**Kick-off: beginner's camera quadcopter**

Our toy-shop customers want a radio-controlled quadcopter with a camera for first-time pilots, flown indoors and over short grass in light air up to 35 °C. Plan for 200,000 a year. The factory cost aim is 11 US dollars, without handset.

**Targets**
- Ready to fly, it fits a 360 mm square and is under 120 mm high, to suit the shelf carton.
- Flying mass with camera: 145 g at most.
- Lift on a full charge: at least 1.25 times its weight at that mass.
- Six minutes' flight from one 3.7 V lithium cell, at a mean draw of 18 W.
- 720p video and stills on a microSD card. The camera comes off without tools and clears the floor by 20 mm.
- The pilot can tell front from rear in the air.
- A normal landing puts five times the craft's weight on one corner. Nothing may break.
- Touching a wall at 1 m/s must not bring the blades against it.
- If a rotor is held, all drive stops within 0.5 s.
- Whatever usually breaks in a crash can be changed at home with a small cross-head screwdriver.

**It must work with**
- our 2.4 GHz handset, at 40 m;
- our USB charging lead, which charges the cell outside the craft. Its plug is a keyed BT2.0, two poles, 9 A and 15 A in bursts. The mated pair takes about 14 x 6 x 4 mm.

**How we make things**
We are a toy moulder with hand assembly benches. The tool room wants moulds that open straight, so every side action has to earn its place. Nobody solders on the final line; boards and leads arrive there finished.

Please come back with a layout, the main sizes and an honest list of what still has to be tested.

---

## What 145 g asks of each rotor

At the mass limit the craft weighs 0.145 × 9.81 = 1.42 N, so each rotor carries 0.36 N in a hover. The lift target asks for 0.44 N. A landing puts 5 × 1.42 = 7.1 N on one foot. Flight loads are tiny beside that, so landings, knocks and mouldable walls set the structure.

The energy is tight. A 500 mAh cell holds 1.85 Wh, and 1.85 / 18 W gives 6.2 minutes to empty, with no reserve. I take 610 mAh, which holds 2.26 Wh and leaves a fifth in the cell after six minutes. Nothing is to spare, so rotor efficiency comes first.

## Large slow rotors, small fast motors

Ideal hover power falls as the propeller grows. Four 65 mm propellers need about 9.5 W in ideal air; four of 132 mm need 4.7 W. I take 132 mm. With the rotors 114 mm from the centre, neighbours stand 161 mm apart and their tips clear each other by about 29 mm.

| Choice | Taken | Alternative | Why it loses |
|---|---|---|---|
| Drive | Brushed coreless motor, one gear stage | Same motor, direct | The propeller needs 4.8 mN m; the motor gives 0.95 |
| | | Small direct propellers | About twice the hover power, beyond 18 W |
| | | Brushless motors | Four three-phase controllers, against the cost aim |
| Frame | Two moulded half shells that carry everything | Tube arms with a cover | More pieces, and the cover is still needed |
| Guards | An 83° arc outside each rotor | Full rings | At 80 mm radius neighbouring rings would overlap, with over four times the length |
| Battery access | Door in the tail | Hatch in the floor | The camera hangs there |

## Torque from motor to blade

The motor is a bought 7 x 20 mm can. A 9-tooth pinion drives a 56-tooth wheel of module 0.3, which gives 6.22:1 at 9.75 mm centres.

- **Needed:** 4.8 mN m at 6,100 rpm, with an estimated power coefficient of 0.06.
- **Given:** 0.95 × 6.22 × 0.9 = 5.3 mN m.
- **Lift:** 0.12 × 1.2 × 101.7² × 0.1325⁴ = 0.46 N a rotor. The coefficient of 0.12 is an estimate to be tested.
- **Teeth:** 5.3 / 8.4 mm = 0.63 N, about 3 MPa at the root over a 2.2 mm face.

Each rotor has a 1.46 mm steel shaft in two oil-filled bronze bushes, 13 mm between centres. The wheel overhangs the lower bush, which carries 0.67 × 20.9 / 13 = 1.1 N, or 0.24 MPa. Lift pulls the wheel's hub against that bush.

One moulded carrier holds both motor and bushes, so the gear centres do not depend on how the shells close. The motor stands pinion down. The wheel runs under the carrier, behind a cup that keeps grass out.

## A shell that is also the frame

At the arm's neck, full lift bends the shell by only 0.46 × 27 = 12 N mm. That is well under 1 MPa even if each half works alone. The 1 mm wall is there for moulding and knocks.

The halves meet at 76 mm above the floor. Spigots locate them, and three screws an arm close them from below. A fourth screw at each pod's tip also clamps the carrier. The vents in the arms and pods are sunk from above to a level sill, so they need no side action.

## Battery, camera and door share the belly

The 25 x 49 x 9 mm cell lies on rails that run to the bay's front wall. Only its length had room to grow: a thicker cell would meet the door's latch, a wider one the flight board's posts. Its middle is 4.5 mm ahead of the craft's centre, which moves the balance by 17 × 4.5 / 131 = 0.6 mm. The flight board sits above it. The mated plugs stow between the cell and the tail door, whose moulded spring latch needs no separate spring.

The camera looks 12° down and hangs on two hooks of unequal width, so it goes on one way only. The rails hold the cell 1.1 mm above the hooks' tips.

## What meets the wall and the floor

The guards reach over 14 mm further out than the blades toward a flat wall. They lie about 7 mm below the blade tips, so their struts pass under the propeller. They are polypropylene, which bends before it breaks.

The legs put the feet 84 mm out along the diagonals. On a foot's outer edge, the landing load bends a leg by 7.1 × 20 = 142 N mm at mid height, roughly 9 MPa in its open section.

## Materials and processes at 200,000 a year

| Pieces | Material | Process and what it asks |
|---|---|---|
| Shells, door, gear covers, legs, camera halves | ABS | Injection moulding; 1 mm walls mostly, drafted ribs |
| Carrier | ABS | Injection moulding; two slides for the motor's windows |
| Lens bezel | ABS | Injection moulding, chrome plating |
| Main gear, propeller adapter | Acetal | Injection moulding; gear teeth and bore in one mould half |
| Pinion | PA6 | Injection moulding |
| Propellers, guards | PP | Injection moulding |
| Light lenses | PC | Injection moulding, tinted |
| Rotor shaft | Stainless steel 420 | Cut from wire, knurled, hardened, ground |
| Hinge pin | Stainless steel 304 | Cut from wire, knurled |
| Boards, LED strips | FR4 | Etched and soldered before the line |

The motors, bushes, cell, switch, connectors, camera module, card and 46 tapping screws of 1.5 mm are bought.

## Wires without soldering on the line

A motor pair and a light pair run through each hollow arm to keyed plugs on the flight board. A five-wire lead joins the switch board. The camera's four wires hang in a loop outside and unplug. The 31 mm wire aerial is a quarter wave at 2.4 GHz.

Each motor has a current shunt. Over 2.4 A for 0.2 s counts as a held rotor and stops all four.

## Order of assembly and repair

1. Fit LED strips, lenses and both boards to the lower shell.
2. Build each drive on its carrier, lower it in, screw its tail and push in the plugs.
3. Close the upper shell from above and screw it from below.
4. Slide in the cell, stow its plugs, and pin the door.
5. Add gear covers, guards, propellers, legs and camera.

A propeller, guard or leg comes off with one screw. To reach a motor, remove the propellers, the twelve shell screws and the four pod screws.

## Check against the brief

- **Size:** met, 323 mm square over the guards (limit 360) and 106 mm high (limit 120).
- **Mass:** to be weighed. The pieces' estimated masses add up to about 131 g, of which the cell is 17 g. The boards are drawn without their chips, so the 14 g in hand isn't proven.
- **Lift:** to be tested. 4 × 0.46 / 1.42 = 1.30 at the mass limit, but a lift coefficient under 0.116 instead of 0.12 would miss the target. At 35 °C the thinner air gives 1.30 × 1.146 / 1.2 = 1.24 at the same speed, a miss: the rotors must then reach about 6,150 rpm, or the blades need more pitch. The margin shrinks as the cell empties.
- **Six minutes at 18 W:** to be tested; on paper the cell just reaches it. A lithium cell can't be flown empty. With a fifth held back it must hold 18 × 0.1 / 0.8 = 2.25 Wh, and the 610 mAh cell holds 0.61 × 3.7 = 2.26 Wh. One of 500 mAh would be 3 g lighter, but would reach its reserve after 4.9 minutes. Whether the cell yields 1.8 Wh at 18 W, above its reserve, is to be tested. So is the real draw: the blades take about 8.4 W hovering at 145 g; at 60 % drive efficiency that is 14 W.
- **Camera:** met; 720p module with microSD, hooks and plug released by hand, about 26 mm above the floor, where 20 is asked.
- **Front and rear:** met with orange and green lights.
- **Landing:** to be tested. A hard fall can still break a leg, because its section is open.
- **Wall at 1 m/s:** to be tested. A harder knock can bend a guard into its propeller.
- **Held rotor:** 0.2 s by design at full throttle, to be tested. Below 2.4 / 5.5 = 44 % drive a held motor stays under the trip, so the firmware must lower the trip with the throttle. Four blocked motors would draw about 16 A, above the plug's 15 A burst, so the firmware limits each to 3 A, 12 A for the four.
- **Home repair:** met for propellers, guards and legs. A motor, gear or shaft is changed as a whole drive under the upper shell, with the same screwdriver.
- **Handset at 40 m, grass, light air, 35 °C:** to be tested.
- **Charging lead:** open. The pair is parted behind the tail, but the cell's half is a plug, like the lead's. Cell and craft must swap halves, unless the buyer confirms that the lead ends in a socket.
- **Tooling and line:** side actions are kept to pieces with cross holes or windows, and all line connections are plugs. The hinge bores, the screw holes in legs, adapters and propellers, and the carrier's windows have yet to be justified to the tool room.
- **Cost:** not costed; pieces and assembly must be priced against the 11 dollars before release. Brushed motors, the shell as frame, the moulded latch and the snap-on camera serve it.

design.py (build123d, millimetres) builds the pieces and their assembly, and ends with product, the parts list, where each made piece names the folder of its shop programs. Its other words: bodies: what moves as one, the first standing still; joins: how the copies of a body hold; joints: a tree, each at 0 in the pose drawn; after: joints that move first; holds_by: the pair that keeps a setting, or hand, or load; stops: copies that meet at the end of a range; couples: gears, screws, belts and cables; cables: drawn only; order: each copy with the way it comes from, and how far; show: about six seconds of the product at work; limbs: a latch, tab or flap that bends as part of its piece; yearly: how many are made in a year; spec: the ratings, loads, sizes and flows of such a product; drives: what moves each axis; balances: it walks, flies, swims or balances. Part 1 of 2:

FILE: design.py
"""Toy camera quadcopter: a moulded X shell that is also the frame, four geared coreless drives, guards, legs and a clip-on camera."""

import functools
import math
from bisect import bisect
from itertools import accumulate

from build123d import *


# Every z is a height above the floor. In an arm's frame x runs out from the craft's centre, in a pod's frame from the rotor's axis.
ARM = 114  # centre to rotor
ARM_ANGLES = (225, 315, 45, 135)
ROTOR_NAMES = ("front left", "front right", "rear right", "rear left")
ROTOR_HANDS = (1, -1, 1, -1)  # 1 turns anticlockwise, seen from above
BLADE_ANGLES = (-44, 219, -51, 230)
WALL, RIB, DRAFT, PIN_DRAFT = 1.0, 0.9, 1.0, 0.6

# Tapping screws for plastics, ST1.5
SCREW_D, SCREW_HEAD, SCREW_HEAD_H = 1.5, 2.85, 1.24
PILOT, CLEAR, COUNTERBORE, BOSS = 1.2, 1.7, 3.2, 3.4

# Shell. RIM is half an arm's outline at the seam: x, y, the x on the arm's ridge that this point climbs to, and its share of the pod's section.
SEAM = 76
RIM = [(25.3, 25.3, 0, 0), (29.5, 21.9, 9.5, 0), (35, 18.9, 20, 0), (45, 15.7, 36.5, 0), (55, 13.5, 50.5, 0.05), (66, 11.7, 64, 0.15), (78, 10.3, 77.3, 0.3), (87, 9.7, 87, 0.5),
       (94, 10.1, 94.6, 0.7), (100, 11.6, 101.3, 0.9), (107, 13.3, 107.6, 1), (115, 14, 112.6, 1), (122.3, 12.1, 115, 1), (127.6, 7, 116, 1), (129.6, 0, 116.5, 1)]
CROWN = [(-20, 94.5), (0, 95.6), (20, 94.5), (36, 92.1), (55, 88.9), (70, 87.1), (82, 86.1), (96, 85.5), (110, 85.3), (135, 85.3)]  # distance from the centre, height
KEEL = [(-20, 58), (0, 57.2), (20, 58), (41, 60.6), (57, 63.6), (72, 66.6), (83, 68.9), (93, 69.7), (110, 69.7), (135, 69.7)]
# Sections from rim to ridge: share of the way in, share of the height
UPPER_ARM = [(0, 0), (0.04, 0.16), (0.14, 0.36), (0.26, 0.57), (0.38, 0.77), (0.52, 0.92), (0.68, 0.98), (0.84, 0.996), (1, 1)]
UPPER_POD = [(0, 0), (0.02, 0.2), (0.08, 0.44), (0.18, 0.68), (0.31, 0.86), (0.47, 0.96), (0.65, 0.99), (0.83, 0.998), (1, 1)]
LOWER_ARM = [(0, 0), (0.02, 0.2), (0.08, 0.43), (0.18, 0.65), (0.32, 0.83), (0.48, 0.94), (0.65, 0.98), (0.83, 0.997), (1, 1)]
LOWER_POD = [(0, 0), (0.015, 0.23), (0.055, 0.48), (0.125, 0.72), (0.24, 0.9), (0.41, 0.98), (0.6, 0.996), (0.8, 0.999), (1, 1)]
WAIST_FULLNESS, WAIST_BLEND = 0.2, 7  # the flanks stand steeper at the waist, so that neighbouring arms run into each other smoothly
SHELL_RIBS = [(66, 11.7), (82, 10)]  # x, half-width of the arm there
WIRE_WAY = 3.4  # half-width of the gap in these ribs
CLOSING_SCREWS = [(96, 6.4), (96, -6.4), (44, 10.2)]
SPIGOT_Z, UPPER_PILOT_Z, CLOSING_HEAD_Z, SOCKET_BOSS = 75, 82, 73.9, 5.3
VENTS = [((54.9, 7.8), (50.4, 13)), ((59.2, 7.8), (55.7, 12.1)), ((63.1, 8), (60.6, 11.2))]
VENT_W, VENT_SILL = 1.8, 79.6
POD_WINDOW_AT, POD_WINDOW_TURN, POD_WINDOW = (-9.9, 11.4), 17, (6.6, 2.1)
GILL_PANEL, PANEL_BORDER, PANEL_DEPTH = [(54, 6.6), (65.2, 7), (60.8, 13), (47.2, 14.6)], 0.7, 0.25  # the gills and the pod's windows lie in sunk panels
RING_X, RING_D, RING_W, RING_TOP = 92.5, 5.6, 0.7, 85.9  # the raised ring on each arm
HOOD_X, HOOD_TOP, HOOD_FOOT, HOOD_R, HOOD_SLOPE = -10.1, 93.2, 85.5, 6, 0.18
HOOD_SLOTS, HOOD_SLOT_W, HOOD_SLOT_Z = (45, 125, 235, 315), 1.9, (85.7, 91.9)
LEDGE_Z, SEAT_Z, SEAT_X, DRUM_R = 78.8, 84.2, 2.5, 10.6  # the step in the pod that the guard sits on

# Drive
MODULE, GEAR_TEETH, PINION_TEETH, SHIFT, BACKLASH = 0.3, 56, 9, 0.4, 0.08
MOTOR_X = -MODULE * (GEAR_TEETH + PINION_TEETH) / 2
MOTOR_D, MOTOR_L, MOTOR_SHAFT, MOTOR_OUT, MOTOR_NOSE = 7, 20, 1, 5, 2.5  # 7 x 20 coreless motor
MOTOR_Z = 70.9
# Interference: of knurls and crush ribs, which bite into the plastic; at a seat's floor; and on smooth shafts and plugs.
BITE, PRESS, SNUG = 0.09, 0.04, 0.01
PINION_L = 3.5
GEAR_Z, GEAR_FACE, GEAR_RIM_R, GEAR_HUB, GEAR_HUB_TOP = 66.3, 2.2, 6.9, 3.4, 73.6
GEAR_HOLES, GEAR_HOLE_D, GEAR_HOLE_R = 5, 2.8, 4.5
SHAFT_D, SHAFT_L, SHAFT_Z, KNURL_L = 1.46, 30, 65.8, 4
GEAR_KNURL_D, TOP_KNURL_D = 1.54, 1.36  # over the crests; the upper knurl is rolled on a reduced end, and passes the sleeves freely
SLEEVE_D, SLEEVE_BORE, SLEEVE_L, FLOAT = 3, 1.5, 3, 0.2  # oil-filled sintered bush, one at each end of the carrier's tube
SLEEVE_Z, SLEEVE_TOP = GEAR_HUB_TOP + FLOAT, 89.8
CRUSH_RIB = 0.4
TUBE_D, TUBE_TOP, TUBE_BORE = 5.7, SLEEVE_TOP - 0.1, 2.2
CARRIER_Z, RING_R, RING_H, SOCKET_D, SOCKET_TOP = 70, 9.8, 2, 9.1, 83
SPOKES = (0, 95, 265)
MOTOR_WINDOW_W, MOTOR_WINDOW_Z = 2.8, (74.8, 80.8)
TIP_X, EAR_Z, EAR_W = 12.6, 74, 4.2  # the screw line through the pod's tip, and the carrier's ear on it
TAIL_X, TAIL_W = -23.5, 5.4
ADAPTER_Z, ADAPTER_TOP, ADAPTER_AF, COLLAR_D, COLLAR_H = SLEEVE_TOP + FLOAT, 101, 3.3, 4.6, 0.8
CROSS_SCREW_Z, CROSS_HEAD_Y = 98, 2.55
POD_FLOOR, COVER_Z, COVER_R, COVER_TAIL_R = 69, 64.3, 10.2, 4.4
COVER_SCREW_X, COVER_HEAD_Z, LUG_D, COVER_SLOPE = -16.9, 68, 5, 30

# Propeller, along x with the leading edge toward +y. BLADE: x, height of the camber line at y = 0, pitch angle, thickness, depth of the gusset under its root.
PROP_R, HUB_D, HUB_TOP, DIMPLE_D = 66.5, 5.9, 106, 3.6
BLADE = [(0.6, 104.6, 22, 1.7, 2.6), (5, 104.4, 22.5, 1.6, 1.3), (12, 104.2, 21, 1.5, 0.2), (25, 104, 18, 1.25, 0), (40, 103.8, 15, 1.1, 0), (68, 103.7, 11.5, 0.95, 0)]
BLADE_PLAN = [(1, 2.2), (5, 4.5), (PROP_R - 0.4, 3.3), (PROP_R - 0.4, -6.2), (10.5, -11.6), (1, -2.2)]
BLADE_STATIONS = [0.6 + 4 * k for k in range(18)]
CAMBER, BLADE_EDGE_R = 0.008, 0.3  # 1/mm, mm

# Guard. STRUT: distance from the rotor, height, width, depth.
GUARD_R, GUARD_Z, GUARD_SPAN, STRUT_ANGLE = 80, 93, 41.5, 33.4
STRUT = [(8, 84.6, 3, 3.2), (15, 84.4, 3, 3.4), (30, 83.2, 2.6, 2.9), (46, 82.6, 2.2, 2.4), (57, 83.7, 2.1, 2.1), (65, 86.6, 2, 2), (73, 90.9, 2, 1.9), (77, 92.6, 2, 1.9), (GUARD_R, GUARD_Z, 2, 1.9), (85, GUARD_Z, 2, 1.9)]
BOW = [(0, 2.3, 3.7), (20, 2.3, 3.4), (STRUT_ANGLE, 2.2, 2.6), (GUARD_SPAN, 1.9, 1.9)]  # angle, width, depth
HOOK_R, HOOK_L = 2.2, 1.6
PEG_AT, PEG_D, PEG_TOP, PEG_PIN = (3.3, 8.1), 3.7, 87, 1.8
GUARD_BOSS_D, GUARD_BOSS_Z, GUARD_HEAD_Z, PLATE_T = 5.6, (82.4, 86), 85, 1.1

# Leg: height, x of its open inner side, x of its nose, half-width
LEG = [(-0.5, 79.7, 89, 5.55), (0, 79.7, 88.9, 5.5), (1.2, 79.6, 88.5, 5.3), (2.6, 79.3, 86.5, 3.9), (4.6, 78.5, 85.1, 3.1), (10, 76.5, 82.9, 3), (22, 71.2, 77.8, 3.1), (34, 63.6, 71.7, 3.4),
       (43, 55.6, 66, 3.8), (49, 47.6, 62, 4.2), (54, 40.2, 58.4, 4.5), (58, 37.5, 55.2, 4.6), (63.6, 37, 52.4, 4.6)]
FLUTE = [(7.6, 42), (14, 44), (34, 44), (46, 44), (51, 38), (55.5, 16)]  # height, and angle round the nose, of the groove on each side
FLUTE_W, FLUTE_DEPTH, LEG_NOSE = 1.7, 0.3, 0.84  # LEG_NOSE: the nose's radius as a share of the half-width
LEG_TOP, LEG_PLATE, LEG_SCREW_X = LEG[-1][0], 1.3, 42
LEG_BOSS_H, LEG_RIB_H = 5.8, 4.6  # over the socket

# Arm lights
LENS_AT, LENS_TILT, LENS = (70.8, 67.3), 11.5, (15.4, 5.2, 4.3)  # x and z of the seat, its slope, the lens's half-axes
LENS_WALL, LENS_HOOK_W, LENS_HOOK_L, LENS_SLOT, BARB = 1.2, 3.6, 6.4, (3.8, 5.7), 0.4
CATCH_ANGLE = 55  # of the lenses' and the camera's barbs to their way out: they hold, and let go at a firm pull
STRIP, STRIP_PADS, LIGHT_WAY = (19, 4.6, 0.8), [(-8, 1), (-8, -1)], (5, 3.8)  # LIGHT_WAY passes the strip's plug

# Belly, battery bay and door
BELLY_Z, BELLY_FOOT, BELLY_TOP_Z, BELLY_TOP = 51.5, (17, -31, 28.6), 73.5, (29, -35.2, 34.6)  # half-width, y of front and rear
BELLY_BLEND = 6  # radius with which the bay runs into the arms
BLISTER_X, BLISTER_Y = (12, 27.2), (-21.6, 12.2)
NOSE_TAB_Y, NOSE_TAB_R, NOSE_TAB_T = -27.5, 3.1, 2
BATTERY, BATTERY_Y, BATTERY_Z, BAY_PLAY = (25, 49, 9), -29, 55, 0.5  # 3.7 V 610 mAh pack; its plug is stowed between it and the door
BATTERY_END, BAR_Z = BATTERY_Y + BATTERY[1], BATTERY_Z + BATTERY[2] + BAY_PLAY
PULL_TAB, PULL_TAB_Z = (8, 7.7, 5.5, 0.2), 58  # width, reach, upturned end and thickness of the pack's tape tab
BAR_Y, BAR_W, FUNNEL = 12, 3.6, (1, 2.4, 1.6)  # each bar flares toward the door: sideways, over this length, upward
RAIL_X, RAIL_RAMP, DOOR_RIB_X = 6.4, 5, 5.6
PORCH_W, PORCH_Y, PORCH_TOP = 13.6, (26, 27.2), 71.5  # half-width, y at floor and ceiling, ceiling
HINGE_Y, HINGE_Z, HINGE_PIN, HINGE_PIN_L, HINGE_KNURL_L, KNUCKLE_R, KNUCKLE_L = 27.9, 52.6, 1, 32, 2, 1.6, 3
DOOR_Y, DOOR_T, DOOR_PLAY, HEEL_L, DOOR_OPEN = 28.2, 1.4, 0.25, 3.2, 140
LATCH_W, LATCH_TAB_W, LATCH_EAR_Z, LATCH_STOP_Z, LATCH_ROOT, LATCH_PRESS = 10, 14, 67.9, 66.3, (19.7, 67.9), 8
LATCH = [(28.6, 64.35), (19, 64.55), (17.5, 65.9), (17.5, 67.3), (19, 68.75), (23.6, 69.6), (26.4, 72.1), (26.95, 72.1), (27.2, 70.2), (39, 69.6),
         (39, 68.45), (26, 68.3), (19.7, 67.15), (19.3, 66.85), (19.3, 66.5), (19.7, 66.2), (28.6, 66)]  # y, z; the tab stands 3 clear of the tail, for a fingertip

# Boards
BOARD, BOARD_Z, BOARD_SCREW_X = (44, 42, 1), 69.8, 15.3
BOARD_SCREWS = [(i * BOARD_SCREW_X, j * BAR_Y) for i in (-1, 1) for j in (-1, 1)]
WIRE_HOLE, WIRE_D, PAD_PITCH, MOTOR_WIRE_D, POWER_WIRE_D = 0.8, 0.6, 1.8, 0.8, 1.2
CORNERS = [(-1, -1), (1, -1), (1, 1), (-1, 1)]
# Top-entry sockets: width, length, height, pitch, poles. The motors' are of the 2 mm series, the others of the 1.25 mm series.
MOTOR_SOCKET, LIGHT_SOCKET, LINK_SOCKET, CAMERA_SOCKET = (4.5, 5.9, 6, 2, 2), (3.2, 4.3, 4.2, 1.25, 2), (3.2, 8, 4.2, 1.25, 5), (3.2, 6.8, 4.2, 1.25, 4)
PLUG_GRIP = 2.6  # how far a plug stands out of its socket
MOTOR_SOCKETS_AT, LIGHT_SOCKETS_AT, LINK_SOCKET_AT = [(i * 18.7, j * 17.45) for i, j in CORNERS], [(i * 19.4, j * 8.2) for i, j in CORNERS], (19.4, 0)
poles = lambda socket, at, way=1: [(at[0], at[1] + way * (k - (socket[4] - 1) / 2) * socket[3]) for k in range(socket[4])]
MOTOR_PADS = [poles(MOTOR_SOCKET, at, j) for at, (_, j) in zip(MOTOR_SOCKETS_AT, CORNERS)]
LIGHT_PADS = [poles(LIGHT_SOCKET, at, j) for at, (_, j) in zip(LIGHT_SOCKETS_AT, CORNERS)]
LINK_PADS = poles(LINK_SOCKET, LINK_SOCKET_AT)
AERIAL_PAD, AERIAL_L = (-16.8, 0), 31  # a quarter wave at 2.4 GHz
POWER_PADS = [(3.2, 15.6), (5.8, 15.6)]  # the flying lead's plus and minus
POWER_SOCKET_AT, POWER_SOCKET, POWER_GRIP = (2, 24.3), (7.6, 5.9, 3.6), 6  # the mouth's place; an estimated envelope for a BT2.0 pair
PACK_LEAD_X, POWER_WIRE_PITCH = -10.4, 1.4  # where the pack's pair of wires leaves its end
SWITCH_BOARD, SWITCH_BOARD_AT = (8.8, 29.6, 1), (21.9, -4.7, 57.3)
SWITCH_BOARD_SCREWS = [(0, -12.5), (0, 12.5)]
SWITCH_AT, SWITCH, LEVER, SWITCH_TRAVEL, SWITCH_LEG_Y = (1.2, -4.4), (4.4, 8.6, 4.5), (1.5, 2, 4), 2, 4.1
SWITCH_PINS = [(SWITCH_AT[0], SWITCH_AT[1] + k * SWITCH_TRAVEL) for k in (-1, 0, 1)]
SWITCH_LEGS = [(SWITCH_AT[0], SWITCH_AT[1] + k * SWITCH_LEG_Y) for k in (-1, 1)]
POWER_HOLE, SWITCH_PIN_HOLE, SWITCH_LEG_HOLE, FINE_HOLE = 1.2, 0.9, 1.5, 0.5
CAMERA_SOCKET_AT = (1.2, 5.8)
CAMERA_PINS = poles(CAMERA_SOCKET, CAMERA_SOCKET_AT)
SWITCH_BOARD_PADS = [(-2.8, 3 + k * PAD_PITCH) for k in range(-2, 3)]

# Camera, in its own frame: the origin is the middle of the bezel's face and y runs back along the lens's axis.
CAMERA_AT, CAMERA_TILT = (0, -28, 33.4), 12
CASE_Y, CASE_W, NOSE_Y, NOSE_W = (6, 52), 12.1, (2.4, 24), 11.6  # ends and half-widths of the body and of its nose
CASE_UP, CASE_DOWN, NOSE_UP, NOSE_DOWN = (8.4, 4.6), (10.6, 5.6), (7.4, 6), (9.4, 7.6)  # heights at the front and rear end
CASE_RINGS = [(0, 0), (0.025, 0.28), (0.1, 0.56), (0.24, 0.8), (0.46, 0.95), (0.72, 1)]  # share of the way in, share of the height
BEZEL_D, BEZEL_L, BEZEL_BORE, BEZEL_EAR = 11.6, 11.2, 5.8, (14.6, 1, 2)
CASE_SCREWS = [(8.5, 7.6), (-8.5, 7.6), (8.8, 44), (-8.8, 44)]
CASE_HEAD_Z = 1
PILLARS, PILLAR_L = [(16, 7.4), (37.5, 18)], 4.6  # y and width
MOUNT_HOOK_Y, MOUNT_HOOK_X, MOUNT_HOOK_Z, MOUNT_BARB, MOUNT_TIP = 28.8, 4.4, 4.8, 0.45, 1.4
MOUNT_HOOKS = [(-1, 7.5), (1, 9.5)]  # side and width: they differ, so that the camera goes on one way only
LEAD_Y, LEAD_W, LEAD_D = 20.5, 4, 0.8
MODULE_Y, MODULE_W, MODULE_Z, MODULE_RIBS, BARREL_D = (15.5, 49.3), 16, -1.6, (24, 36), 7
CARD, CARD_LIP, CARD_AT, CARD_HOLDER = (11, 15, 0.76), (1.5, 1), (0, 39.5, -0.35), (11.9, 11, 1.5)  # microSD card in a push-pull holder; its lip stands out of the tail

ARMS = [Rot(0, 0, a) for a in ARM_ANGLES]
PODS = [arm * Pos(ARM, 0, 0) for arm in ARMS]
LENS_PLACE = Pos(LENS_AT[0], 0, LENS_AT[1]) * Rot(0, -LENS_TILT, 0)
CAMERA_PLACE = Pos(*CAMERA_AT) * Rot(CAMERA_TILT, 0, 0)
STRUT_END = Vector(GUARD_R, 0).rotate(Axis.Z, STRUT_ANGLE)
STRUT_TURN = math.degrees(math.atan2(STRUT_END.Y - PEG_AT[1], STRUT_END.X - PEG_AT[0]))


# ---------------------------------------------------------------- plain features

def tan(degrees):
    return math.tan(math.radians(degrees))


def eased(rows, x):
    """The other columns at x, on smooth curves through the rows that never overshoot them."""
    k = min(max(bisect([r[0] for r in rows], x) - 1, 0), len(rows) - 2)
    step = rows[k + 1][0] - rows[k][0]
    t, out = (x - rows[k][0]) / step, []
    for c in range(1, len(rows[0])):
        rates = [(b[c] - a[c]) / (b[0] - a[0]) for a, b in zip(rows, rows[1:])]
        slopes = [rates[0], *(2 * p * q / (p + q) if p * q > 0 else 0 for p, q in zip(rates, rates[1:])), rates[-1]]
        out.append((1 + 2 * t) * (1 - t) ** 2 * rows[k][c] + t * (1 - t) ** 2 * step * slopes[k] + t * t * (3 - 2 * t) * rows[k + 1][c] + t * t * (t - 1) * step * slopes[k + 1])
    return out


def post(at, d, tip, root, draft=0.0):
    """An upright pin of diameter d at the height tip, which widens by its draft toward root."""
    plane = Plane((*at, min(tip, root)))
    radii = (d / 2, d / 2 + abs(root - tip) * tan(draft))
    return Solid.make_cone(*(radii if tip < root else radii[::-1]), abs(root - tip), plane) if draft else Solid.make_cylinder(d / 2, abs(root - tip), plane)


def pilot(at, mouth, end):
    """The moulded hole that a tapping screw cuts its thread in."""
    return post(at, PILOT + 0.05 - 2 * abs(end - mouth) * tan(PIN_DRAFT), end, mouth, PIN_DRAFT)


def frustum(first, second):
    """The flat-sided solid between two like polygons."""
    sides = [[first[k - 1], first[k], second[k], second[k - 1]] for k in range(len(first))]
    return Solid(Shell([Face(Wire.make_polygon(corners)) for corners in (first, second, *sides)])).fix()


def pad(xs, ys, tip, root, draft=0.0):
    """An upright block over xs and ys at the height tip, which widens by its draft toward root."""
    grow = abs(root - tip) * tan(draft)
    (x0, x1), (y0, y1) = sorted(xs), sorted(ys)
    return frustum(*([(x0 - g, y0 - g, z), (x1 + g, y0 - g, z), (x1 + g, y1 + g, z), (x0 - g, y1 + g, z)] for z, g in ((tip, 0), (root, grow))))


def prism(plane, corners, start, end):
    """A polygon drawn on plane, extruded from start to end along its normal."""
    return Solid.extrude(Face(Wire.make_polygon([plane.from_local_coords((*c, start)) for c in corners])), plane.z_dir * (end - start))


def span(middle, size):
    return middle - size / 2, middle + size / 2


def drop(x0, r0, x1, r1, tip, root, draft=0.0):
    """An upright teardrop round two circles on the x axis, which widens by its draft toward root."""
    lean, outlines = math.acos((r0 - r1) / (x1 - x0)), []
    for z, g in ((tip, 0), (root, abs(root - tip) * tan(draft))):
        a, b = ([Vector(x + (r + g) * math.cos(lean), side * (r + g) * math.sin(lean), z) for side in (1, -1)] for x, r in ((x0, r0), (x1, r1)))
        outlines.append(Wire([Edge.make_three_point_arc(a[0], (x0 - r0 - g, 0, z), a[1]), Edge.make_line(a[1], b[1]), Edge.make_three_point_arc(b[1], (x1 + r1 + g, 0, z), b[0]), Edge.make_line(b[0], a[0])]))
    return Solid.make_loft(outlines, ruled=True)


def both_sides(*solids):
    return [*solids, *(s.mirror(Plane.XZ) for s in solids)]


def placed(places, solids):
    return [place * s for place in places for s in solids]


# ---------------------------------------------------------------- shell

def skin(ridge, arm_section, pod_section, inset, stations=30):
    """The X-shaped body on one side of the seam, inset from its outer face: half an arm is lofted from rim to ridge, mirrored and patterned."""
    side = 1 if ridge[0][1] > SEAM else -1
    rim = Edge.make_spline([r[:2] for r in RIM], [Vector(1, -1).normalized(), (0, -1)], scale=False)
    runs = [0, *accumulate(math.dist(a[:2], b[:2]) for a, b in zip(RIM, RIM[1:]))]
    shares = [(run / runs[-1], *r[2:]) for run, r in zip(runs, RIM)]
    net = []
    for k in range(stations + 1):
        edge, (top, pod), row = rim.position_at(k / stations), eased(shares, k / stations), []
        for a, b in zip(arm_section, pod_section):
            way_in, height = (p + (q - p) * pod for p, q in zip(a, b))
            way_in *= 1 - WAIST_FULLNESS * math.exp(-runs[-1] * k / stations / WAIST_BLEND) * (1 - way_in ** 4)
            spot = edge + (Vector(top, 0) - edge) * way_in
            row.append(Vector(spot.X, spot.Y, SEAM + (eased(ridge, spot.length)[0] - SEAM) * height))
        net.append(row)
    sections, last = [], len(arm_section) - 1
    for k, row in enumerate(net):
        normals = []
        for j in range(last + 1):
            along = {0: Vector(1, -1 if j < last else 0), stations: Vector(0, -1) if j < last else Vector(1, 0)}.get(k) or net[k + 1][j] - net[k - 1][j]
            up = Vector(0, 0, side) if j == 0 else Vector(0, -1) if j == last else row[j + 1] - row[j - 1]
            normals.append(up.cross(along).normalized() * side)
        points = [p - n * inset for p, n in zip(row, normals)]
        points[0] -= Vector(0, 0, side * inset * 0.3)
        rise, run = points[1] - points[0], points[-1] - points[-2]
        ways = [Vector(rise.X * 0.3, rise.Y * 0.3, rise.Z), run - normals[-1] * run.dot(normals[-1])]
        sections.append(Wire([Edge.make_spline(points, ways, parameters=list(range(last + 1)), scale=False)]))
    half = Shell.make_loft(sections).face()
    faces = [f.rotate(Axis.Z, a) for f in both_sides(half) for a in ARM_ANGLES]
    outline = Wire([min(f.edges(), key=lambda e: side * e.position_at(0.5).Z + side * e.position_at(0.1).Z + side * e.position_at(0.9).Z) for f in faces])
    return Solid(Shell([*faces, Face(outline)])).fix()


def guard_seat(inset):
    """What is taken out of a pod's top for the guard: a flat for its plate, a ledge round a drum, and a notch for each side strut."""
    floor, top = LEDGE_Z - inset, HOOD_FOOT + 1
    with BuildPart() as seat:
        with BuildSketch(Plane.XY.offset(floor)):
            far = Vector(*PEG_AT) + Vector(16, 0).rotate(Axis.Z, STRUT_TURN)
            Polygon((PEG_AT[0], -PEG_AT[1]), (far.X, -far.Y), (far.X, far.Y), PEG_AT, align=None)
        extrude(amount=top - floor)
        add(post((0, 0), 2 * (DRUM_R - inset) - 0.4, top, floor, 1.5), mode=Mode.SUBTRACT)
        notch = drop(0, PEG_D / 2 + 0.15 + inset, 12, PEG_D / 2 + 0.3 + inset, floor, top, 1.5)
        add(both_sides(Pos(*PEG_AT) * Rot(0, 0, STRUT_TURN) * notch))
        add(post((TIP_X, 0), GUARD_BOSS_D + 0.4 + 2 * inset, GUARD_BOSS_Z[0] - inset, top, 1.5))
        add(pad((SEAT_X - inset, TIP_X), span(0, 2 * PEG_AT[1]), SEAT_Z - inset, top))
    return seat.part


@functools.cache
def upper_body(inset):
    return skin(CROWN, UPPER_ARM, UPPER_POD, inset).cut(*placed(PODS, [guard_seat(inset)]))


def hood_radius(z):
    return HOOD_R - (z - HOOD_FOOT) * HOOD_SLOPE


def hood(inset):
    """The cone over a motor; outside, it flares into the pod."""
    top = HOOD_TOP - inset
    with BuildPart() as cone:
        with BuildSketch(Plane.XZ) as section:
            with BuildLine():
                foot = (hood_radius(SOCKET_TOP) - inset, SOCKET_TOP - 0.5) if inset else (hood_radius(HOOD_FOOT + 0.9), HOOD_FOOT + 0.9)
                flank = Line((hood_radius(top) - inset, top), foot)
                if not inset:
                    foot = TangentArc(foot, (HOOD_R + 0.9, HOOD_FOOT - 1.1), tangent=flank % 1) @ 1
                Polyline(foot, (0, tuple(foot)[1]), (0, top), flank @ 0)
            make_face()
            fillet(section.vertices().group_by(Axis.Y)[-1].sort_by(Axis.X)[-1], 1.2 - inset)
        revolve(axis=Axis.Z)
    return Pos(HOOD_X, 0) * Rot(0, 0, 180) * cone.part


def arm_ribs(side):
    """Cross ribs in an arm, on one side of the seam, with a gap for the wires. The upper ones stand clear of the lower ones' tabs."""
    ribs = []
    for x, half in SHELL_RIBS:
        corners = [(half + 1, -1), (half - 2.8, -1), (half - 3.4, 3.5), (WIRE_WAY, 8), (WIRE_WAY - 0.5, 14), (half + 1, 14)]
        ribs += both_sides(prism(Plane.YZ, [(y, SEAM + side * z) for y, z in corners], 0, ARM) & pad(span(x + 2.5 * (side > 0), RIB), (0, 20), SEAM - 2 * side, SEAM + 15 * side, 0.5))
    return ribs


def vents():
    """Three gills on each side of an arm and a window on each side of its pod, sunk from above to a sill."""
    with BuildPart() as openings:
        with BuildSketch(Plane.XY.offset(VENT_SILL)):
            for inner, outer in VENTS:
                SlotCenterPoint((Vector(inner) + Vector(outer)) / 2, Vector(outer) + (Vector(inner) - Vector(outer)).normalized() * VENT_W / 3, VENT_W)
            with Locations(Pos(ARM, 0) * Pos(*POD_WINDOW_AT) * Rot(0, 0, POD_WINDOW_TURN)):
                RectangleRounded(*POD_WINDOW, 0.3)
            mirror(about=Plane.XZ)
        extrude(amount=10, taper=-DRAFT)
    return openings.solids()


def sunk_panels():
    """The shallow fields round the gills and the pod's windows, on all four arms."""
    with BuildPart() as fields:
        with BuildSketch(Plane.XY.offset(VENT_SILL - PANEL_BORDER)) as plan:
            Polygon(*GILL_PANEL, align=None)
            fillet(plan.vertices(), PANEL_BORDER)
            with Locations(Pos(ARM, 0) * Pos(*POD_WINDOW_AT) * Rot(0, 0, POD_WINDOW_TURN)):
                RectangleRounded(*(size + 2 * PANEL_BORDER for size in POD_WINDOW), PANEL_BORDER)
            mirror(about=Plane.XZ)
        extrude(amount=11, taper=-DRAFT)
    return Compound(placed(ARMS, fields.solids())).cut(skin(CROWN, UPPER_ARM, UPPER_POD, PANEL_DEPTH))


def make_upper_shell():
    with BuildPart() as room:
        add(upper_body(WALL))
        add(placed(PODS, [hood(RIB)]))
        bosses = [post(at, BOSS + 0.2, SEAM - 1, CROWN[1][1], 0.5) for at in CLOSING_SCREWS]
        stop = pad((MOTOR_D / 2 - 1.2, HOOD_R), span(0, WALL), MOTOR_Z + MOTOR_L + FLOAT, HOOD_TOP, DRAFT)
        stops = [Pos(MOTOR_X, 0) * Rot(0, 0, a) * stop for a in (-85, 0, 85)]  # they keep the motor down in its seat
        add(placed(ARMS, bosses + arm_ribs(1)) + placed(PODS, [*stops, drop(TIP_X, BOSS / 2 + 0.1, TIP_X + 4, BOSS / 2 + 0.4, SEAM - 1, SEAT_Z, 0.5)]), mode=Mode.SUBTRACT)
    with BuildPart() as shell:
        add(upper_body(0))
        add(sunk_panels(), mode=Mode.SUBTRACT)
        ring = post((RING_X, 0), RING_D, RING_TOP, RING_TOP - WALL, 5).cut(post((RING_X, 0), RING_D - 2 * RING_W, RING_TOP - WALL, RING_TOP, 5))
        guard_boss = drop(DRUM_R - 2, BOSS / 2 + 0.2, TIP_X, BOSS / 2 + 0.1, GUARD_BOSS_Z[0], LEDGE_Z - WALL / 2, 1.5)  # for the guard's screw, whole up to the face that the guard sits on
        add(placed(PODS, [hood(0), guard_boss]) + placed(ARMS, [ring]))
        add(room.part, mode=Mode.SUBTRACT)
        screws = [*CLOSING_SCREWS, (ARM + TIP_X, 0)]
        add(placed(ARMS, [post(at, BOSS - 0.15, SPIGOT_Z, SEAM + 0.5, DRAFT) for at in screws]))  # spigots that locate the halves
        pilots = [pilot(at, SPIGOT_Z, UPPER_PILOT_Z) for at in CLOSING_SCREWS]
        slots = [Pos(HOOD_X, 0) * Rot(0, 0, a) * pad((3, HOOD_R + 1), span(0, HOOD_SLOT_W), *HOOD_SLOT_Z) for a in HOOD_SLOTS]
        holes = [post((0, 0), TUBE_D + 0.5, SOCKET_TOP - 1, HOOD_FOOT + 1), pilot((TIP_X, 0), SPIGOT_Z, SEAT_Z), *both_sides(post(PEG_AT, PEG_PIN + 0.15, LEDGE_Z - 2, LEDGE_Z + 1))]
        add(placed(ARMS, pilots + vents()) + placed(PODS, slots + holes), mode=Mode.SUBTRACT)
    return shell.part


def leg_section(z, inner, nose, half, inset=0.0):
    """A leg's outline at one height: a round nose, and flanks that open toward the flat inner side."""
    tip, width = half * LEG_NOSE - inset, half - inset
    centre = nose - inset * 1.4 - tip
    back = [Vector(inner - inset, i * width, z) for i in (1, -1)]
    arc = [Vector(centre, 0, z) + Vector(tip, 0).rotate(Axis.Z, a) for a in range(84, -85, -28)]
    ways = [w.normalized() * (arc[1] - arc[0]).length for w in (arc[0] - back[0], back[1] - arc[-1])]
    return Wire([Edge.make_line(back[0], arc[0]), Edge.make_spline(arc, ways, parameters=list(range(len(arc))), scale=False), Edge.make_line(arc[-1], back[1]), Edge.make_line(back[1], back[0])])


def leg_socket(inset):
    """The pocket in the lower shell that a leg plugs into."""
    _, inner, nose, half = LEG[-1]
    levels = [(z, 0.15 + inset + (LEG_TOP - z) * tan(2), eased(LEG, min(z, LEG_TOP))[1]) for z in (LEG_TOP + inset, LEG_TOP - 5.5)]
    return Solid.make_loft([leg_section(z, inner - g, max(nose, front - 0.6) + g + 0.4, half + g + 0.1) for z, g, front in levels], ruled=True)


def lens_seat(inset):
    """The sloping recess under an arm for the light."""
    outline = Face(Wire([Edge.make_ellipse(LENS[0] + 0.3 + inset, LENS[1] + 0.35 + inset)]))
    return Solid.extrude(LENS_PLACE * Pos(0, 0, inset) * outline, (0, 0, -6))


def belly(inset):
    """The battery bay."""
    with BuildPart() as bay:
        for z, (x, front, rear), corner, side, end in ((BELLY_Z + inset, BELLY_FOOT, 3.5, 0.6, 0.8), (BELLY_TOP_Z, BELLY_TOP, 7, 1.14, 1.04)):
            with BuildSketch(Plane.XY.offset(z)):
                with Locations((0, (front + rear) / 2)):
                    RectangleRounded(2 * (x - inset * side), rear - front - 2 * inset * end, corner - inset)
        loft(ruled=True)
        fillet(bay.edges().group_by(Axis.Z)[0], 2.2 - inset)
    return bay.part


def switch_blister(inset):
    with BuildPart() as blister:
        with BuildSketch(Plane.XY.offset(BELLY_Z + inset)):
            with Locations((sum(BLISTER_X) / 2, sum(BLISTER_Y) / 2)):
                RectangleRounded(BLISTER_X[1] - BLISTER_X[0] - 1.8 * inset, BLISTER_Y[1] - BLISTER_Y[0] - 1.8 * inset, 3 - inset)
        extrude(amount=16, taper=-6)
        fillet(blister.edges().group_by(Axis.Z)[0], 1.4 - inset)
    return blister.part


@functools.cache
def lower_body(inset):
    with BuildPart() as body:
        add(skin(KEEL, LOWER_ARM, LOWER_POD, inset))
        add(belly(inset))
        fillet(body.edges(Select.NEW), BELLY_BLEND + inset)
        collar = drop(MOTOR_X, COVER_TAIL_R + 1.4 - inset * 0.8, 0, COVER_R + 0.6 - inset * 0.8, POD_FLOOR + inset, POD_FLOOR + inset + 2.6, 12)
        add([switch_blister(inset), *placed(PODS, [collar])])
        add(placed(ARMS, [leg_socket(inset), lens_seat(inset)]), mode=Mode.SUBTRACT)
    return body.part


def porch(inset):
    """The doorway in the tail of the bay; its sides are drafted."""
    sill, lintel = PORCH_Y
    lean = (lintel - sill) / (PORCH_TOP - BELLY_Z)
    low, high = BELLY_Z - 3, PORCH_TOP + inset
    return frustum(*([(i * (PORCH_W + inset + (PORCH_TOP - z) * tan(0.6)), y, z) for i, y in ((-1, sill + (z - BELLY_Z) * lean), (1, sill + (z - BELLY_Z) * lean), (1, 45), (-1, 45))] for z in (low, high)))


def funnel_roof(y, lift=0.0):
    """All that lies under a bar's underside, which is level at its throat and rises toward the door."""
    _, length, rise = FUNNEL
    throat = y + BAR_W / 2 - length
    return prism(Plane.YZ, [(y - BAR_W, BELLY_Z - 2), (throat + 2 * length, BELLY_Z - 2), (throat + 2 * length, BAR_Z + lift + 2 * rise), (throat, BAR_Z + lift), (y - BAR_W, BAR_Z + lift)], -2 * PORCH_W, 2 * PORCH_W)


def bar_windows():
    """The floor is open under each bar that bridges the battery; the opening flares like the bar."""
    flare, length, rise = FUNNEL
    half, end, top, windows = BATTERY[0] / 2 + BAY_PLAY, BAR_W / 2 + 0.2, BAR_Z + rise + 0.5, []
    right = [(half, -end), (half, BAR_W / 2 - length), (half + flare, end)]
    for y in (-BAR_Y, BAR_Y):
        plan = Face(Wire.make_polygon([(u, y + v, top) for u, v in [(-u, v) for u, v in right] + right[::-1]]))
        windows.append(Solid.extrude_taper(plan, (0, 0, BELLY_Z - 1 - top), -1.2) & funnel_roof(y))
    return windows


def rails():
    """The battery lies on three rails, 1.1 above the camera's hooks. Each length of rail has a ramp toward the door."""
    ends = (BELLY_FOOT[1], -BAR_Y, BAR_Y, BATTERY_END + 0.8)  # the first length runs into the front wall
    sides = [[(a, BELLY_Z), (b, BELLY_Z), (b, BELLY_Z + WALL), (b - RAIL_RAMP, BATTERY_Z), (a, BATTERY_Z)] for a, b in zip(ends, ends[1:])]
    return [prism(Plane.YZ, side, *span(x, RIB)) for side in sides for x in (-RAIL_X, 0, RAIL_X)]


def leg_boss():
    """The boss for a leg's screw, tied by two ribs to the walls of the socket under it."""
    _, inner, nose, half = LEG[-1]
    ribs = [pad((inner - 0.5, nose + 0.5), span(0, RIB), LEG_TOP + LEG_RIB_H, LEG_TOP, 0.5), pad(span(LEG_SCREW_X, RIB), span(0, 2 * half + 1.4), LEG_TOP + LEG_RIB_H, LEG_TOP, 0.5)]
    return [post((LEG_SCREW_X, 0), BOSS + 0.2, LEG_TOP + LEG_BOSS_H, LEG_TOP, DRAFT), *ribs]


def on_switch_board(at):
    return SWITCH_BOARD_AT[0] + at[0], SWITCH_BOARD_AT[1] + at[1]


def mount_slot_y():
    """Where the camera's hooks pass through the belly."""
    return CAMERA_AT[1] + MOUNT_HOOK_Y / math.cos(math.radians(CAMERA_TILT)) - (BELLY_Z + WALL / 2 - CAMERA_AT[2]) * tan(CAMERA_TILT)


def make_lower_shell():
    floor = BELLY_Z + WALL
    catch = LENS_PLACE * prism(Plane.XZ, [(-5.5, 0), (5.5, 0), (3.2, LENS_HOOK_L), (-3.2, LENS_HOOK_L)], LENS_SLOT[1] - 0.3, LENS_SLOT[1] + 2)
    catch &= pad(span(LENS_AT[0], 20), span(0, 2 * LENS_SLOT[1] + 2 * WALL), SEAM, LEG_TOP, PIN_DRAFT)
    with BuildPart() as room:
        add(lower_body(WALL))
        arm = [post(at, SOCKET_BOSS, SEAM + 1, KEEL[1][1], 0.5) for at in CLOSING_SCREWS]
        arm += [pad(span(x, RIB), (y, y * 1.7), SEAM + 1, KEEL[1][1], 0.5) for x, y in CLOSING_SCREWS]
        arm += [*leg_boss(), *both_sides(catch), *arm_ribs(-1)]
        pod = [drop(TIP_X, BOSS / 2 + 0.1, TIP_X + 4, BOSS / 2 + 0.4, EAR_Z, POD_FLOOR, DRAFT), post((TAIL_X, 0), BOSS, SEAM + 1, POD_FLOOR, DRAFT), post((COVER_SCREW_X, 0), BOSS, EAR_Z, POD_FLOOR, DRAFT)]
        bay = [post(at, BOSS, BOARD_Z, BELLY_Z, 0.5) for at in BOARD_SCREWS]
        bay += [pad(span(0, 2 * BOARD_SCREW_X), span(y, BAR_W), BOARD_Z, BELLY_Z, 0.5) & funnel_roof(y, WALL + 0.1) for y in (-BAR_Y, BAR_Y)] + rails()
        bay += [pad(span(x, RIB + 0.1), (BELLY_TOP[1], BATTERY_Y - BAY_PLAY), BATTERY_Z + 4, BELLY_Z, DRAFT) for x in (-RAIL_X, RAIL_X)]
        bay += [pad((i * PORCH_W, i * 20), (PORCH_Y[0] - 0.4, BELLY_TOP[2]), HINGE_Z + 2, BELLY_Z) for i in (-1, 1)]
        bay += [post(on_switch_board(at), BOSS, SWITCH_BOARD_AT[2], BELLY_Z, DRAFT) for at in SWITCH_BOARD_SCREWS]
        add(placed(ARMS, arm) + placed(PODS, pod) + bay + [porch(WALL)], mode=Mode.SUBTRACT)
    with BuildPart() as shell:
        add(lower_body(0))
        add(placed(PODS, [drop(TIP_X - 3, BOSS / 2 + 0.4, TIP_X, BOSS / 2 + 0.3, POD_FLOOR, EAR_Z + 0.5, DRAFT), post((COVER_SCREW_X, 0), BOSS + 0.8, POD_FLOOR, POD_FLOOR + 1.2)]))
        add([pad((i * (PORCH_W - 1), i * (HINGE_PIN_L / 2 + 0.2)), span(HINGE_Y, 2 * KNUCKLE_R), HINGE_Z - KNUCKLE_R, HINGE_Z + 8, DRAFT) for i in (-1, 1)])  # hinge lugs
        add(room.part, mode=Mode.SUBTRACT)
        add([porch(0), *bar_windows()], mode=Mode.SUBTRACT)
        tabs = [s for x, half in SHELL_RIBS for s in both_sides(prism(Plane.YZ, [(half - 2.6, SEAM - 0.5), (half - 1.4, SEAM - 0.5), (half - 1.8, SEAM + 1.2), (half - 2.6, SEAM + 1.2)], *span(x, RIB - 0.04)))]
        stops = [pad((i * (PORCH_W - 1.3), i * (PORCH_W + 0.5)), (PORCH_Y[1] + 0.05, DOOR_Y), PORCH_TOP - 2.8, PORCH_TOP + 0.5) for i in (-1, 1)]
        nose_tab = Solid.make_cylinder(NOSE_TAB_R, NOSE_TAB_T, Plane((0, NOSE_TAB_Y, BELLY_Z + 0.2), z_dir=(0, 1, 0))) & pad((-5, 5), span(NOSE_TAB_Y, 5), BELLY_Z - 5, BELLY_Z + 0.1)
        add(placed(ARMS, tabs) + stops + [nose_tab])
        arm = [s for at in CLOSING_SCREWS for s in (post(at, COUNTERBORE, CLOSING_HEAD_Z, KEEL[1][1], 0.5), post(at, CLEAR, CLOSING_HEAD_Z - 1, SEAM), post(at, BOSS + 0.05, SPIGOT_Z, SEAM + 1, DRAFT))]
        arm += [pilot((LEG_SCREW_X, 0), LEG_TOP + LEG_BOSS_H + 0.5, LEG_TOP - 1)]
        arm += both_sides(pad(span(LENS_AT[0] - 0.6, LENS_HOOK_W + 1.8), (LENS_SLOT[0], LENS_SLOT[1] - 0.05), LENS_AT[1] - 4, LENS_AT[1] + LENS_HOOK_L + 2, PIN_DRAFT))  # slots for the lens's hooks
        arm += [pad(span(LENS_AT[0] + STRIP_PADS[0][0], LIGHT_WAY[0]), span(0, LIGHT_WAY[1]), LENS_AT[1] - 3, LENS_AT[1] + 2)]  # way for the light's lead
        pod = [drop(MOTOR_X, COVER_TAIL_R - WALL, 0, COVER_R - WALL, POD_FLOOR - 1, POD_FLOOR + 2), post((TIP_X, 0), CLEAR, POD_FLOOR - 1, SEAM, PIN_DRAFT)]
        pod += [pilot((TAIL_X, 0), SEAM + 1, SEAM - 4.7), pilot((COVER_SCREW_X, 0), SEAM, POD_FLOOR - 1)]
        bay = [pilot(at, BOARD_Z + 1, BOARD_Z - 4.7) for at in BOARD_SCREWS] + [pilot(on_switch_board(at), BOARD_Z - 8, floor + 0.1) for at in SWITCH_BOARD_SCREWS]
        for at, x, y in ((SWITCH_AT, LEVER[0] + 1, LEVER[1] + SWITCH_TRAVEL + 1), (CAMERA_SOCKET_AT, CAMERA_SOCKET[0] + 0.8, CAMERA_SOCKET[1] + 0.8)):
            bay.append(pad(*map(span, on_switch_board(at), (x, y)), BELLY_Z - 1, floor + 0.5))
        bay += [pad((i * (MOUNT_HOOK_X - RIB - MOUNT_BARB - 0.3), i * (MOUNT_HOOK_X + 0.1)), span(mount_slot_y(), width + 0.6), BELLY_Z - 1, floor + 0.5) for i, width in MOUNT_HOOKS]
        bay += [Solid.make_cylinder((HINGE_PIN - SNUG) / 2, 50, Plane((-25, HINGE_Y, HINGE_Z), z_dir=(1, 0, 0)))]
        add(placed(ARMS, arm) + placed(PODS, pod) + bay, mode=Mode.SUBTRACT)
    return shell.part


def latch_band():
    """The latch's width, which narrows both ways from the door for draft."""
    half = [(LATCH_W / 2 - 0.2, DOOR_Y - 11), (LATCH_W / 2, DOOR_Y), (LATCH_W / 2 - 0.2, DOOR_Y + 11)]
    return prism(Plane.XY, half + [(-x, y) for x, y in half[::-1]], BATTERY_Z, SEAM)


def make_door():
    """The door in the tail, with a U-shaped spring latch and a heel that stops it open."""
    half, top = PORCH_W - DOOR_PLAY, PORCH_TOP - DOOR_PLAY
    with BuildPart() as door:
        with BuildSketch(Plane.XZ.offset(-DOOR_Y)):
            with Locations((0, (HINGE_Z + 0.8 + top) / 2)):
                RectangleRounded(2 * half, top - HINGE_Z - 0.8, 0.6)
            for z, width in ((LATCH[-1][1], LATCH_W), (LATCH_STOP_Z, LATCH_TAB_W)):  # the notch's shoulders stop the tab's ears before the spring is overbent
                with Locations((0, z - 0.05)):
                    Rectangle(width + 2 * WALL, 8, align=(Align.CENTER, Align.MIN), mode=Mode.SUBTRACT)
        extrude(amount=-DOOR_T)
        with Locations(*[Pos(i * (half - KNUCKLE_L / 2 - 0.05), HINGE_Y, HINGE_Z) * Rot(0, 90, 0) for i in (-1, 1)]):
            Cylinder(KNUCKLE_R, KNUCKLE_L)
        heel = [(HINGE_Y, HINGE_Z - 0.6), (HINGE_Y + HEEL_L, HINGE_Z - 0.5), (HINGE_Y + HEEL_L, HINGE_Z + 0.5), (HINGE_Y, HINGE_Z + 0.6)]
        add([prism(Plane.YZ, heel, *span(i * (half - KNUCKLE_L / 2 - 0.05), KNUCKLE_L - 0.6)) for i in (-1, 1)])
        add(prism(Plane.YZ, LATCH, -LATCH_W, LATCH_W) & latch_band())
        tip, crest = LATCH[9]
        add(prism(Plane.YZ, LATCH[8:12], -LATCH_TAB_W, LATCH_TAB_W) & Rot(90, 0, 0) * pad(span(0, LATCH_TAB_W), (LATCH_STOP_Z, SEAM), -tip, -DOOR_Y, DRAFT))  # finger tab
        add([Rot(90, 0, 0) * pad((i * (LATCH_W / 2 + 0.3), i * LATCH_TAB_W / 2), (LATCH_EAR_Z, crest - 0.3), -DOOR_Y - 4, -DOOR_Y, DRAFT) for i in (-1, 1)])  # its ears
        add([Rot(90, 0, 0) * pad(span(x, WALL), (BATTERY_Z + 2.2, BATTERY_Z + 5), -BATTERY_END - BAY_PLAY, -DOOR_Y - 0.5, DRAFT) for x in (-DOOR_RIB_X, DOOR_RIB_X)])  # ribs that keep the battery in
        with Locations(Pos(0, HINGE_Y, HINGE_Z) * Rot(0, 90, 0)):
            Cylinder(HINGE_PIN / 2 + 0.1, 2 * PORCH_W, mode=Mode.SUBTRACT)
    return door.part


def hinge_pin_profile(point=0.1):
    shank, crest, step = HINGE_PIN / 2, (HINGE_PIN - SNUG + BITE) / 2, HINGE_PIN_L - HINGE_KNURL_L
    return [(0, 0), (shank - point, 0), (shank, point), (shank, step - point), (crest, step), (crest, HINGE_PIN_L - point), (crest - point, HINGE_PIN_L), (0, HINGE_PIN_L)]


def make_hinge_pin():
    with BuildPart() as pin:  # the raised end is knurled
        with BuildSketch(Plane.XZ):
            Polygon(*hinge_pin_profile(), align=None)
        revolve(axis=Axis.Z)
    return pin.part

# ---------------------------------------------------------------- drive

def involute(teeth, shift):
    """A spur gear's section, with a tooth on +x; 20 degree pressure angle."""
    pitch, pressure = MODULE * teeth / 2, math.radians(20)
    base, root, tip = pitch * math.cos(pressure), pitch + MODULE * (shift - 1.25), pitch + MODULE * (min(shift, 0.25) + 1)
    roll = lambda r: math.tan(a := math.acos(min(base / r, 1))) - a
    half = lambda r: (MODULE * (math.pi / 2 + 2 * shift * math.tan(pressure)) - BACKLASH / 2) / (2 * pitch) + roll(pitch) - roll(r)
    spot = lambda r, a: Vector(r * math.cos(a), r * math.sin(a))
    start, edges = max(base, root), []
    for k in range(teeth):
        at, step = 2 * math.pi * k / teeth, 2 * math.pi / teeth
        for way in (-1, 1):
            edges.append(Edge.make_three_point_arc(*(spot(r, at + way * half(r)) for r in (start, (start + tip) / 2, tip))))
            if root < start:
                edges.append(Edge.make_line(spot(root, at + way * half(start)), spot(start, at + way * half(start))))
        edges.append(Edge.make_line(spot(tip, at - half(tip)), spot(tip, at + half(tip))))
        edges.append(Edge.make_line(spot(root, at + half(start)), spot(root, at + step - half(start))))
    return Face(Wire(edges))


def make_main_gear():
    top = GEAR_Z + GEAR_FACE
    with BuildPart() as gear:
        extrude(Pos(0, 0, GEAR_Z) * involute(GEAR_TEETH, -SHIFT), amount=GEAR_FACE, dir=(0, 0, 1))
        add([post((0, 0), 2 * GEAR_RIM_R, GEAR_Z + 0.6, GEAR_Z), post((0, 0), 2 * GEAR_RIM_R, top - 0.6, top)], mode=Mode.SUBTRACT)
        add([post((0, 0), GEAR_HUB - 0.1, GEAR_HUB_TOP, GEAR_Z + 1, 0.6), post((0, 0), GEAR_HUB, SHAFT_Z, GEAR_Z + 1)])
        with Locations((0, 0, top)):
            with PolarLocations(GEAR_HOLE_R, GEAR_HOLES, 36):
                Hole(GEAR_HOLE_D / 2)
        with Locations((0, 0, GEAR_HUB_TOP)):
            CounterSinkHole((GEAR_KNURL_D - BITE) / 2, GEAR_KNURL_D / 2 + 0.1, counter_sink_angle=60)
    return gear.part


def make_pinion():
    bottom = MOTOR_Z - MOTOR_OUT
    with BuildPart() as pinion:
        extrude(Pos(0, 0, bottom) * Rot(0, 0, 180) * involute(PINION_TEETH, SHIFT), amount=PINION_L, dir=(0, 0, 1))
        with Locations((0, 0, bottom + PINION_L)):
            CounterSinkHole((MOTOR_SHAFT - BITE) / 2, MOTOR_SHAFT / 2 + 0.1, counter_sink_angle=60)
    return pinion.part


def rotor_shaft_profile(journal=SHAFT_D, point=0.15):
    low, high, neck = GEAR_KNURL_D / 2, TOP_KNURL_D / 2, SHAFT_L - KNURL_L
    return [(0, 0), (low - point, 0), (low, point), (low, KNURL_L - point), (journal / 2, KNURL_L), (journal / 2, neck - point), (high, neck), (high, SHAFT_L - point), (high - point, SHAFT_L), (0, SHAFT_L)]


def make_rotor_shaft():
    with BuildPart() as shaft:  # knurled at both ends
        with BuildSketch(Plane.XZ):
            Polygon(*rotor_shaft_profile(), align=None)
        revolve(axis=Axis.Z)
    return shaft.part


def make_sleeve():
    with BuildPart() as sleeve:
        with BuildSketch():
            Circle(SLEEVE_D / 2)
            Circle(SLEEVE_BORE / 2, mode=Mode.SUBTRACT)
        extrude(amount=SLEEVE_L)
        chamfer(sleeve.edges().filter_by(GeomType.CIRCLE), 0.15)
    return sleeve.part


def hexagon(across_flats, z0, z1):
    """The propeller's seat: two flats face along y, and it tapers upward by its draft."""
    return frustum(*([Vector((across_flats - 2 * (z - ADAPTER_Z) * tan(0.6)) / math.sqrt(3), 0, z).rotate(Axis.Z, 60 * k) for k in range(6)] for z in (z0, z1)))


def make_adapter():
    with BuildPart() as adapter:
        with Locations((0, 0, ADAPTER_Z)):
            Cylinder(COLLAR_D / 2, COLLAR_H, align=(Align.CENTER, Align.CENTER, Align.MIN))
        add(hexagon(ADAPTER_AF, ADAPTER_Z + COLLAR_H, ADAPTER_TOP))
        chamfer(adapter.edges().group_by(Axis.Z)[-1], 0.3)
        with Locations(Pos(0, 0, ADAPTER_Z) * Rot(180, 0, 0)):
            depth = SHAFT_Z + SHAFT_L - ADAPTER_Z
            CounterSinkHole((SHAFT_D - SNUG) / 2, SHAFT_D / 2 + 0.15, depth - KNURL_L, 60)
            Hole((TOP_KNURL_D - BITE) / 2, depth)
        with Locations(Pos(0, 0, CROSS_SCREW_Z) * Rot(90, 0, 0)):
            Cylinder(PILOT / 2, HUB_D, mode=Mode.SUBTRACT)
    return adapter.part


def make_carrier():
    """One moulding holds motor and rotor shaft, so that their centres are true."""
    lower, upper = SLEEVE_Z + SLEEVE_L, SLEEVE_TOP - SLEEVE_L  # the sleeves' shoulders
    with BuildPart() as carrier:
        with BuildSketch(Plane.XY.offset(CARRIER_Z)):  # pilot ring
            Circle(RING_R)
            Circle(RING_R - WALL, mode=Mode.SUBTRACT)
        extrude(amount=RING_H)
        add([post((0, 0), TUBE_D - 0.1, TUBE_TOP, CARRIER_Z, PIN_DRAFT), post((MOTOR_X, 0), SOCKET_D, SOCKET_TOP, CARRIER_Z, DRAFT)])
        add(pad((MOTOR_X, 0), span(0, WALL), SOCKET_TOP - 0.5, CARRIER_Z, PIN_DRAFT))
        for turn in SPOKES:
            end = EAR_Z + 0.8 if turn == 0 else CARRIER_Z + RING_H - 0.2
            side = prism(Plane.XZ, [(2, CARRIER_Z), (RING_R - 0.3, CARRIER_Z), (RING_R - 0.4, end), (5, 75.2), (2, 80)], -1, 1)
            add(Rot(0, 0, turn) * (side & pad((0, RING_R), span(0, RIB), 81, CARRIER_Z - 1, PIN_DRAFT)))
        with BuildSketch(Plane.XY.offset(EAR_Z)):  # forked ear at the pod's tip
            with Locations((RING_R - WALL, 0)):
                Rectangle(TIP_X + 0.9 - RING_R + WALL, EAR_W, align=(Align.MIN, Align.CENTER))
            with Locations((TIP_X + 1, 0)):
                SlotCenterToCenter(2, CLEAR, mode=Mode.SUBTRACT)
        extrude(amount=SPIGOT_Z - EAR_Z)
        riser = [(RING_R - WALL - 0.4, CARRIER_Z), (RING_R + 0.05, CARRIER_Z), (RING_R + 0.15, EAR_Z), (RING_R - WALL, EAR_Z)]
        add(prism(Plane.XZ, riser, -EAR_W, EAR_W) & pad((0, TIP_X), span(0, EAR_W), EAR_Z, CARRIER_Z, DRAFT))
        with BuildSketch(Plane.XY.offset(SEAM)):  # tail
            with Locations(((TAIL_X + MOTOR_X) / 2, 0)):
                SlotCenterToCenter(MOTOR_X - TAIL_X, TAIL_W)
            with Locations((TAIL_X, 0)):
                Circle(CLEAR / 2, mode=Mode.SUBTRACT)
        extrude(amount=WALL)
        add(both_sides(prism(Plane.XZ, [(TAIL_X + 2, SEAM + 0.5), (MOTOR_X, SEAM + 0.5), (MOTOR_X, SEAM + 3.6), (TAIL_X + 6, SEAM + 3), (TAIL_X + 2.2, SEAM + 1.4)], TAIL_W / 2 - 0.1 - RIB, TAIL_W / 2 - 0.1)))
        add([motor_bore(), post((MOTOR_X, 0), 4.1, CARRIER_Z, MOTOR_Z + 1, 2)], mode=Mode.SUBTRACT)  # the pinion passes the floor
        add([motor_window(i) for i in (-1, 1)], mode=Mode.SUBTRACT)
        add([post((0, 0), GEAR_HUB + 0.5, SLEEVE_Z + 0.4, CARRIER_Z, PIN_DRAFT), post((0, 0), TUBE_BORE - 0.2, upper, lower, PIN_DRAFT)], mode=Mode.SUBTRACT)
        add([ribbed_seat(SLEEVE_D, lower, SLEEVE_Z, PIN_DRAFT), ribbed_seat(SLEEVE_D, upper, TUBE_TOP, PIN_DRAFT)], mode=Mode.SUBTRACT)
        add([post((0, 0), SLEEVE_D - 0.2, mouth + inward, mouth, 30) for mouth, inward in ((SLEEVE_Z + 0.4, 0.45), (TUBE_TOP, -0.45))], mode=Mode.SUBTRACT)  # lead-ins
    return carrier.part


def ribbed_seat(d, floor, mouth, draft):
    """The drafted bore for a part of diameter d, which is gripped all round at its floor and by three crush ribs from there on."""
    ribs = [Rot(0, 0, a) * pad(((d - BITE) / 2, d), span(0, CRUSH_RIB), floor, mouth) for a in (60, 180, 300)]
    return post((0, 0), d - PRESS, floor, mouth, draft).cut(*ribs)


def motor_bore():
    return Pos(MOTOR_X, 0) * ribbed_seat(MOTOR_D, MOTOR_Z, SOCKET_TOP, DRAFT)


def motor_window(side, reach=SOCKET_D / 2 + 0.5):
    return Rot(90, 0, 0) * pad(span(MOTOR_X, MOTOR_WINDOW_W), MOTOR_WINDOW_Z, side * 2, side * reach, DRAFT)


def make_motor_can():
    with BuildPart() as can:  # the shaft points to +z from the front face
        Cylinder(MOTOR_D / 2, MOTOR_L, align=(Align.CENTER, Align.CENTER, Align.MAX))
        fillet(can.edges().group_by(Axis.Z)[-1], 0.4)
        with Locations((0, 0, 0.2)):
            Cylinder(MOTOR_NOSE / 2, 0.6)
        with Locations((0, 0, -MOTOR_L)):
            Cylinder(MOTOR_D / 2 - 0.5, 0.8, mode=Mode.SUBTRACT)  # the brush cap lies inside the rim
        with Locations((0, 0, 0.5)):
            Hole(MOTOR_SHAFT / 2 + 0.03, MOTOR_L - 1.5)
    return can.part


def make_motor_shaft():
    with BuildPart() as shaft:  # knurled under the pinion
        with Locations((0, 0, MOTOR_OUT)):
            Cylinder(MOTOR_SHAFT / 2, MOTOR_OUT + MOTOR_L - 3, align=(Align.CENTER, Align.CENTER, Align.MAX))
        chamfer(shaft.edges().group_by(Axis.Z)[-1], 0.1)
    return shaft.part


def cover_cup(inset):
    with BuildPart() as cup:
        add(drop(MOTOR_X, COVER_TAIL_R - 0.25 - inset, 0, COVER_R - 0.25 - inset, COVER_Z + inset, POD_FLOOR + inset, 3))
        fillet(cup.edges().group_by(Axis.Z)[0], 1.3 - inset)
    return cup.part


def make_gear_cover():
    with BuildPart() as cover:
        add(cover_cup(0))
        add(drop(TIP_X - 4, LUG_D / 2 + 0.3, TIP_X, LUG_D / 2, COVER_HEAD_Z - 1.3, POD_FLOOR, 2))
        slope = Plane((MOTOR_X - COVER_TAIL_R + 1, 0, COVER_Z + 0.3)).rotated((0, COVER_SLOPE, 0))
        add(drop(COVER_SCREW_X, LUG_D / 2, MOTOR_X - 1, COVER_TAIL_R - 1.2, COVER_Z + 0.3, POD_FLOOR, 2).split(slope, Keep.TOP))  # the tail slopes up to the arm
        add([cover_cup(WALL), *(post((x, 0), COUNTERBORE - 0.1, COVER_HEAD_Z, COVER_Z) for x in (TIP_X, COVER_SCREW_X))], mode=Mode.SUBTRACT)
        with Locations((TIP_X, 0, POD_FLOOR), (COVER_SCREW_X, 0, POD_FLOOR)):
            Hole(CLEAR / 2)
    return cover.part


# ---------------------------------------------------------------- propeller, guard, leg, lens

def camber_line(x, y):
    """Height of the blade's middle surface."""
    height, pitch, *_ = eased(BLADE, x)
    return height + y * tan(pitch) - CAMBER * y * y
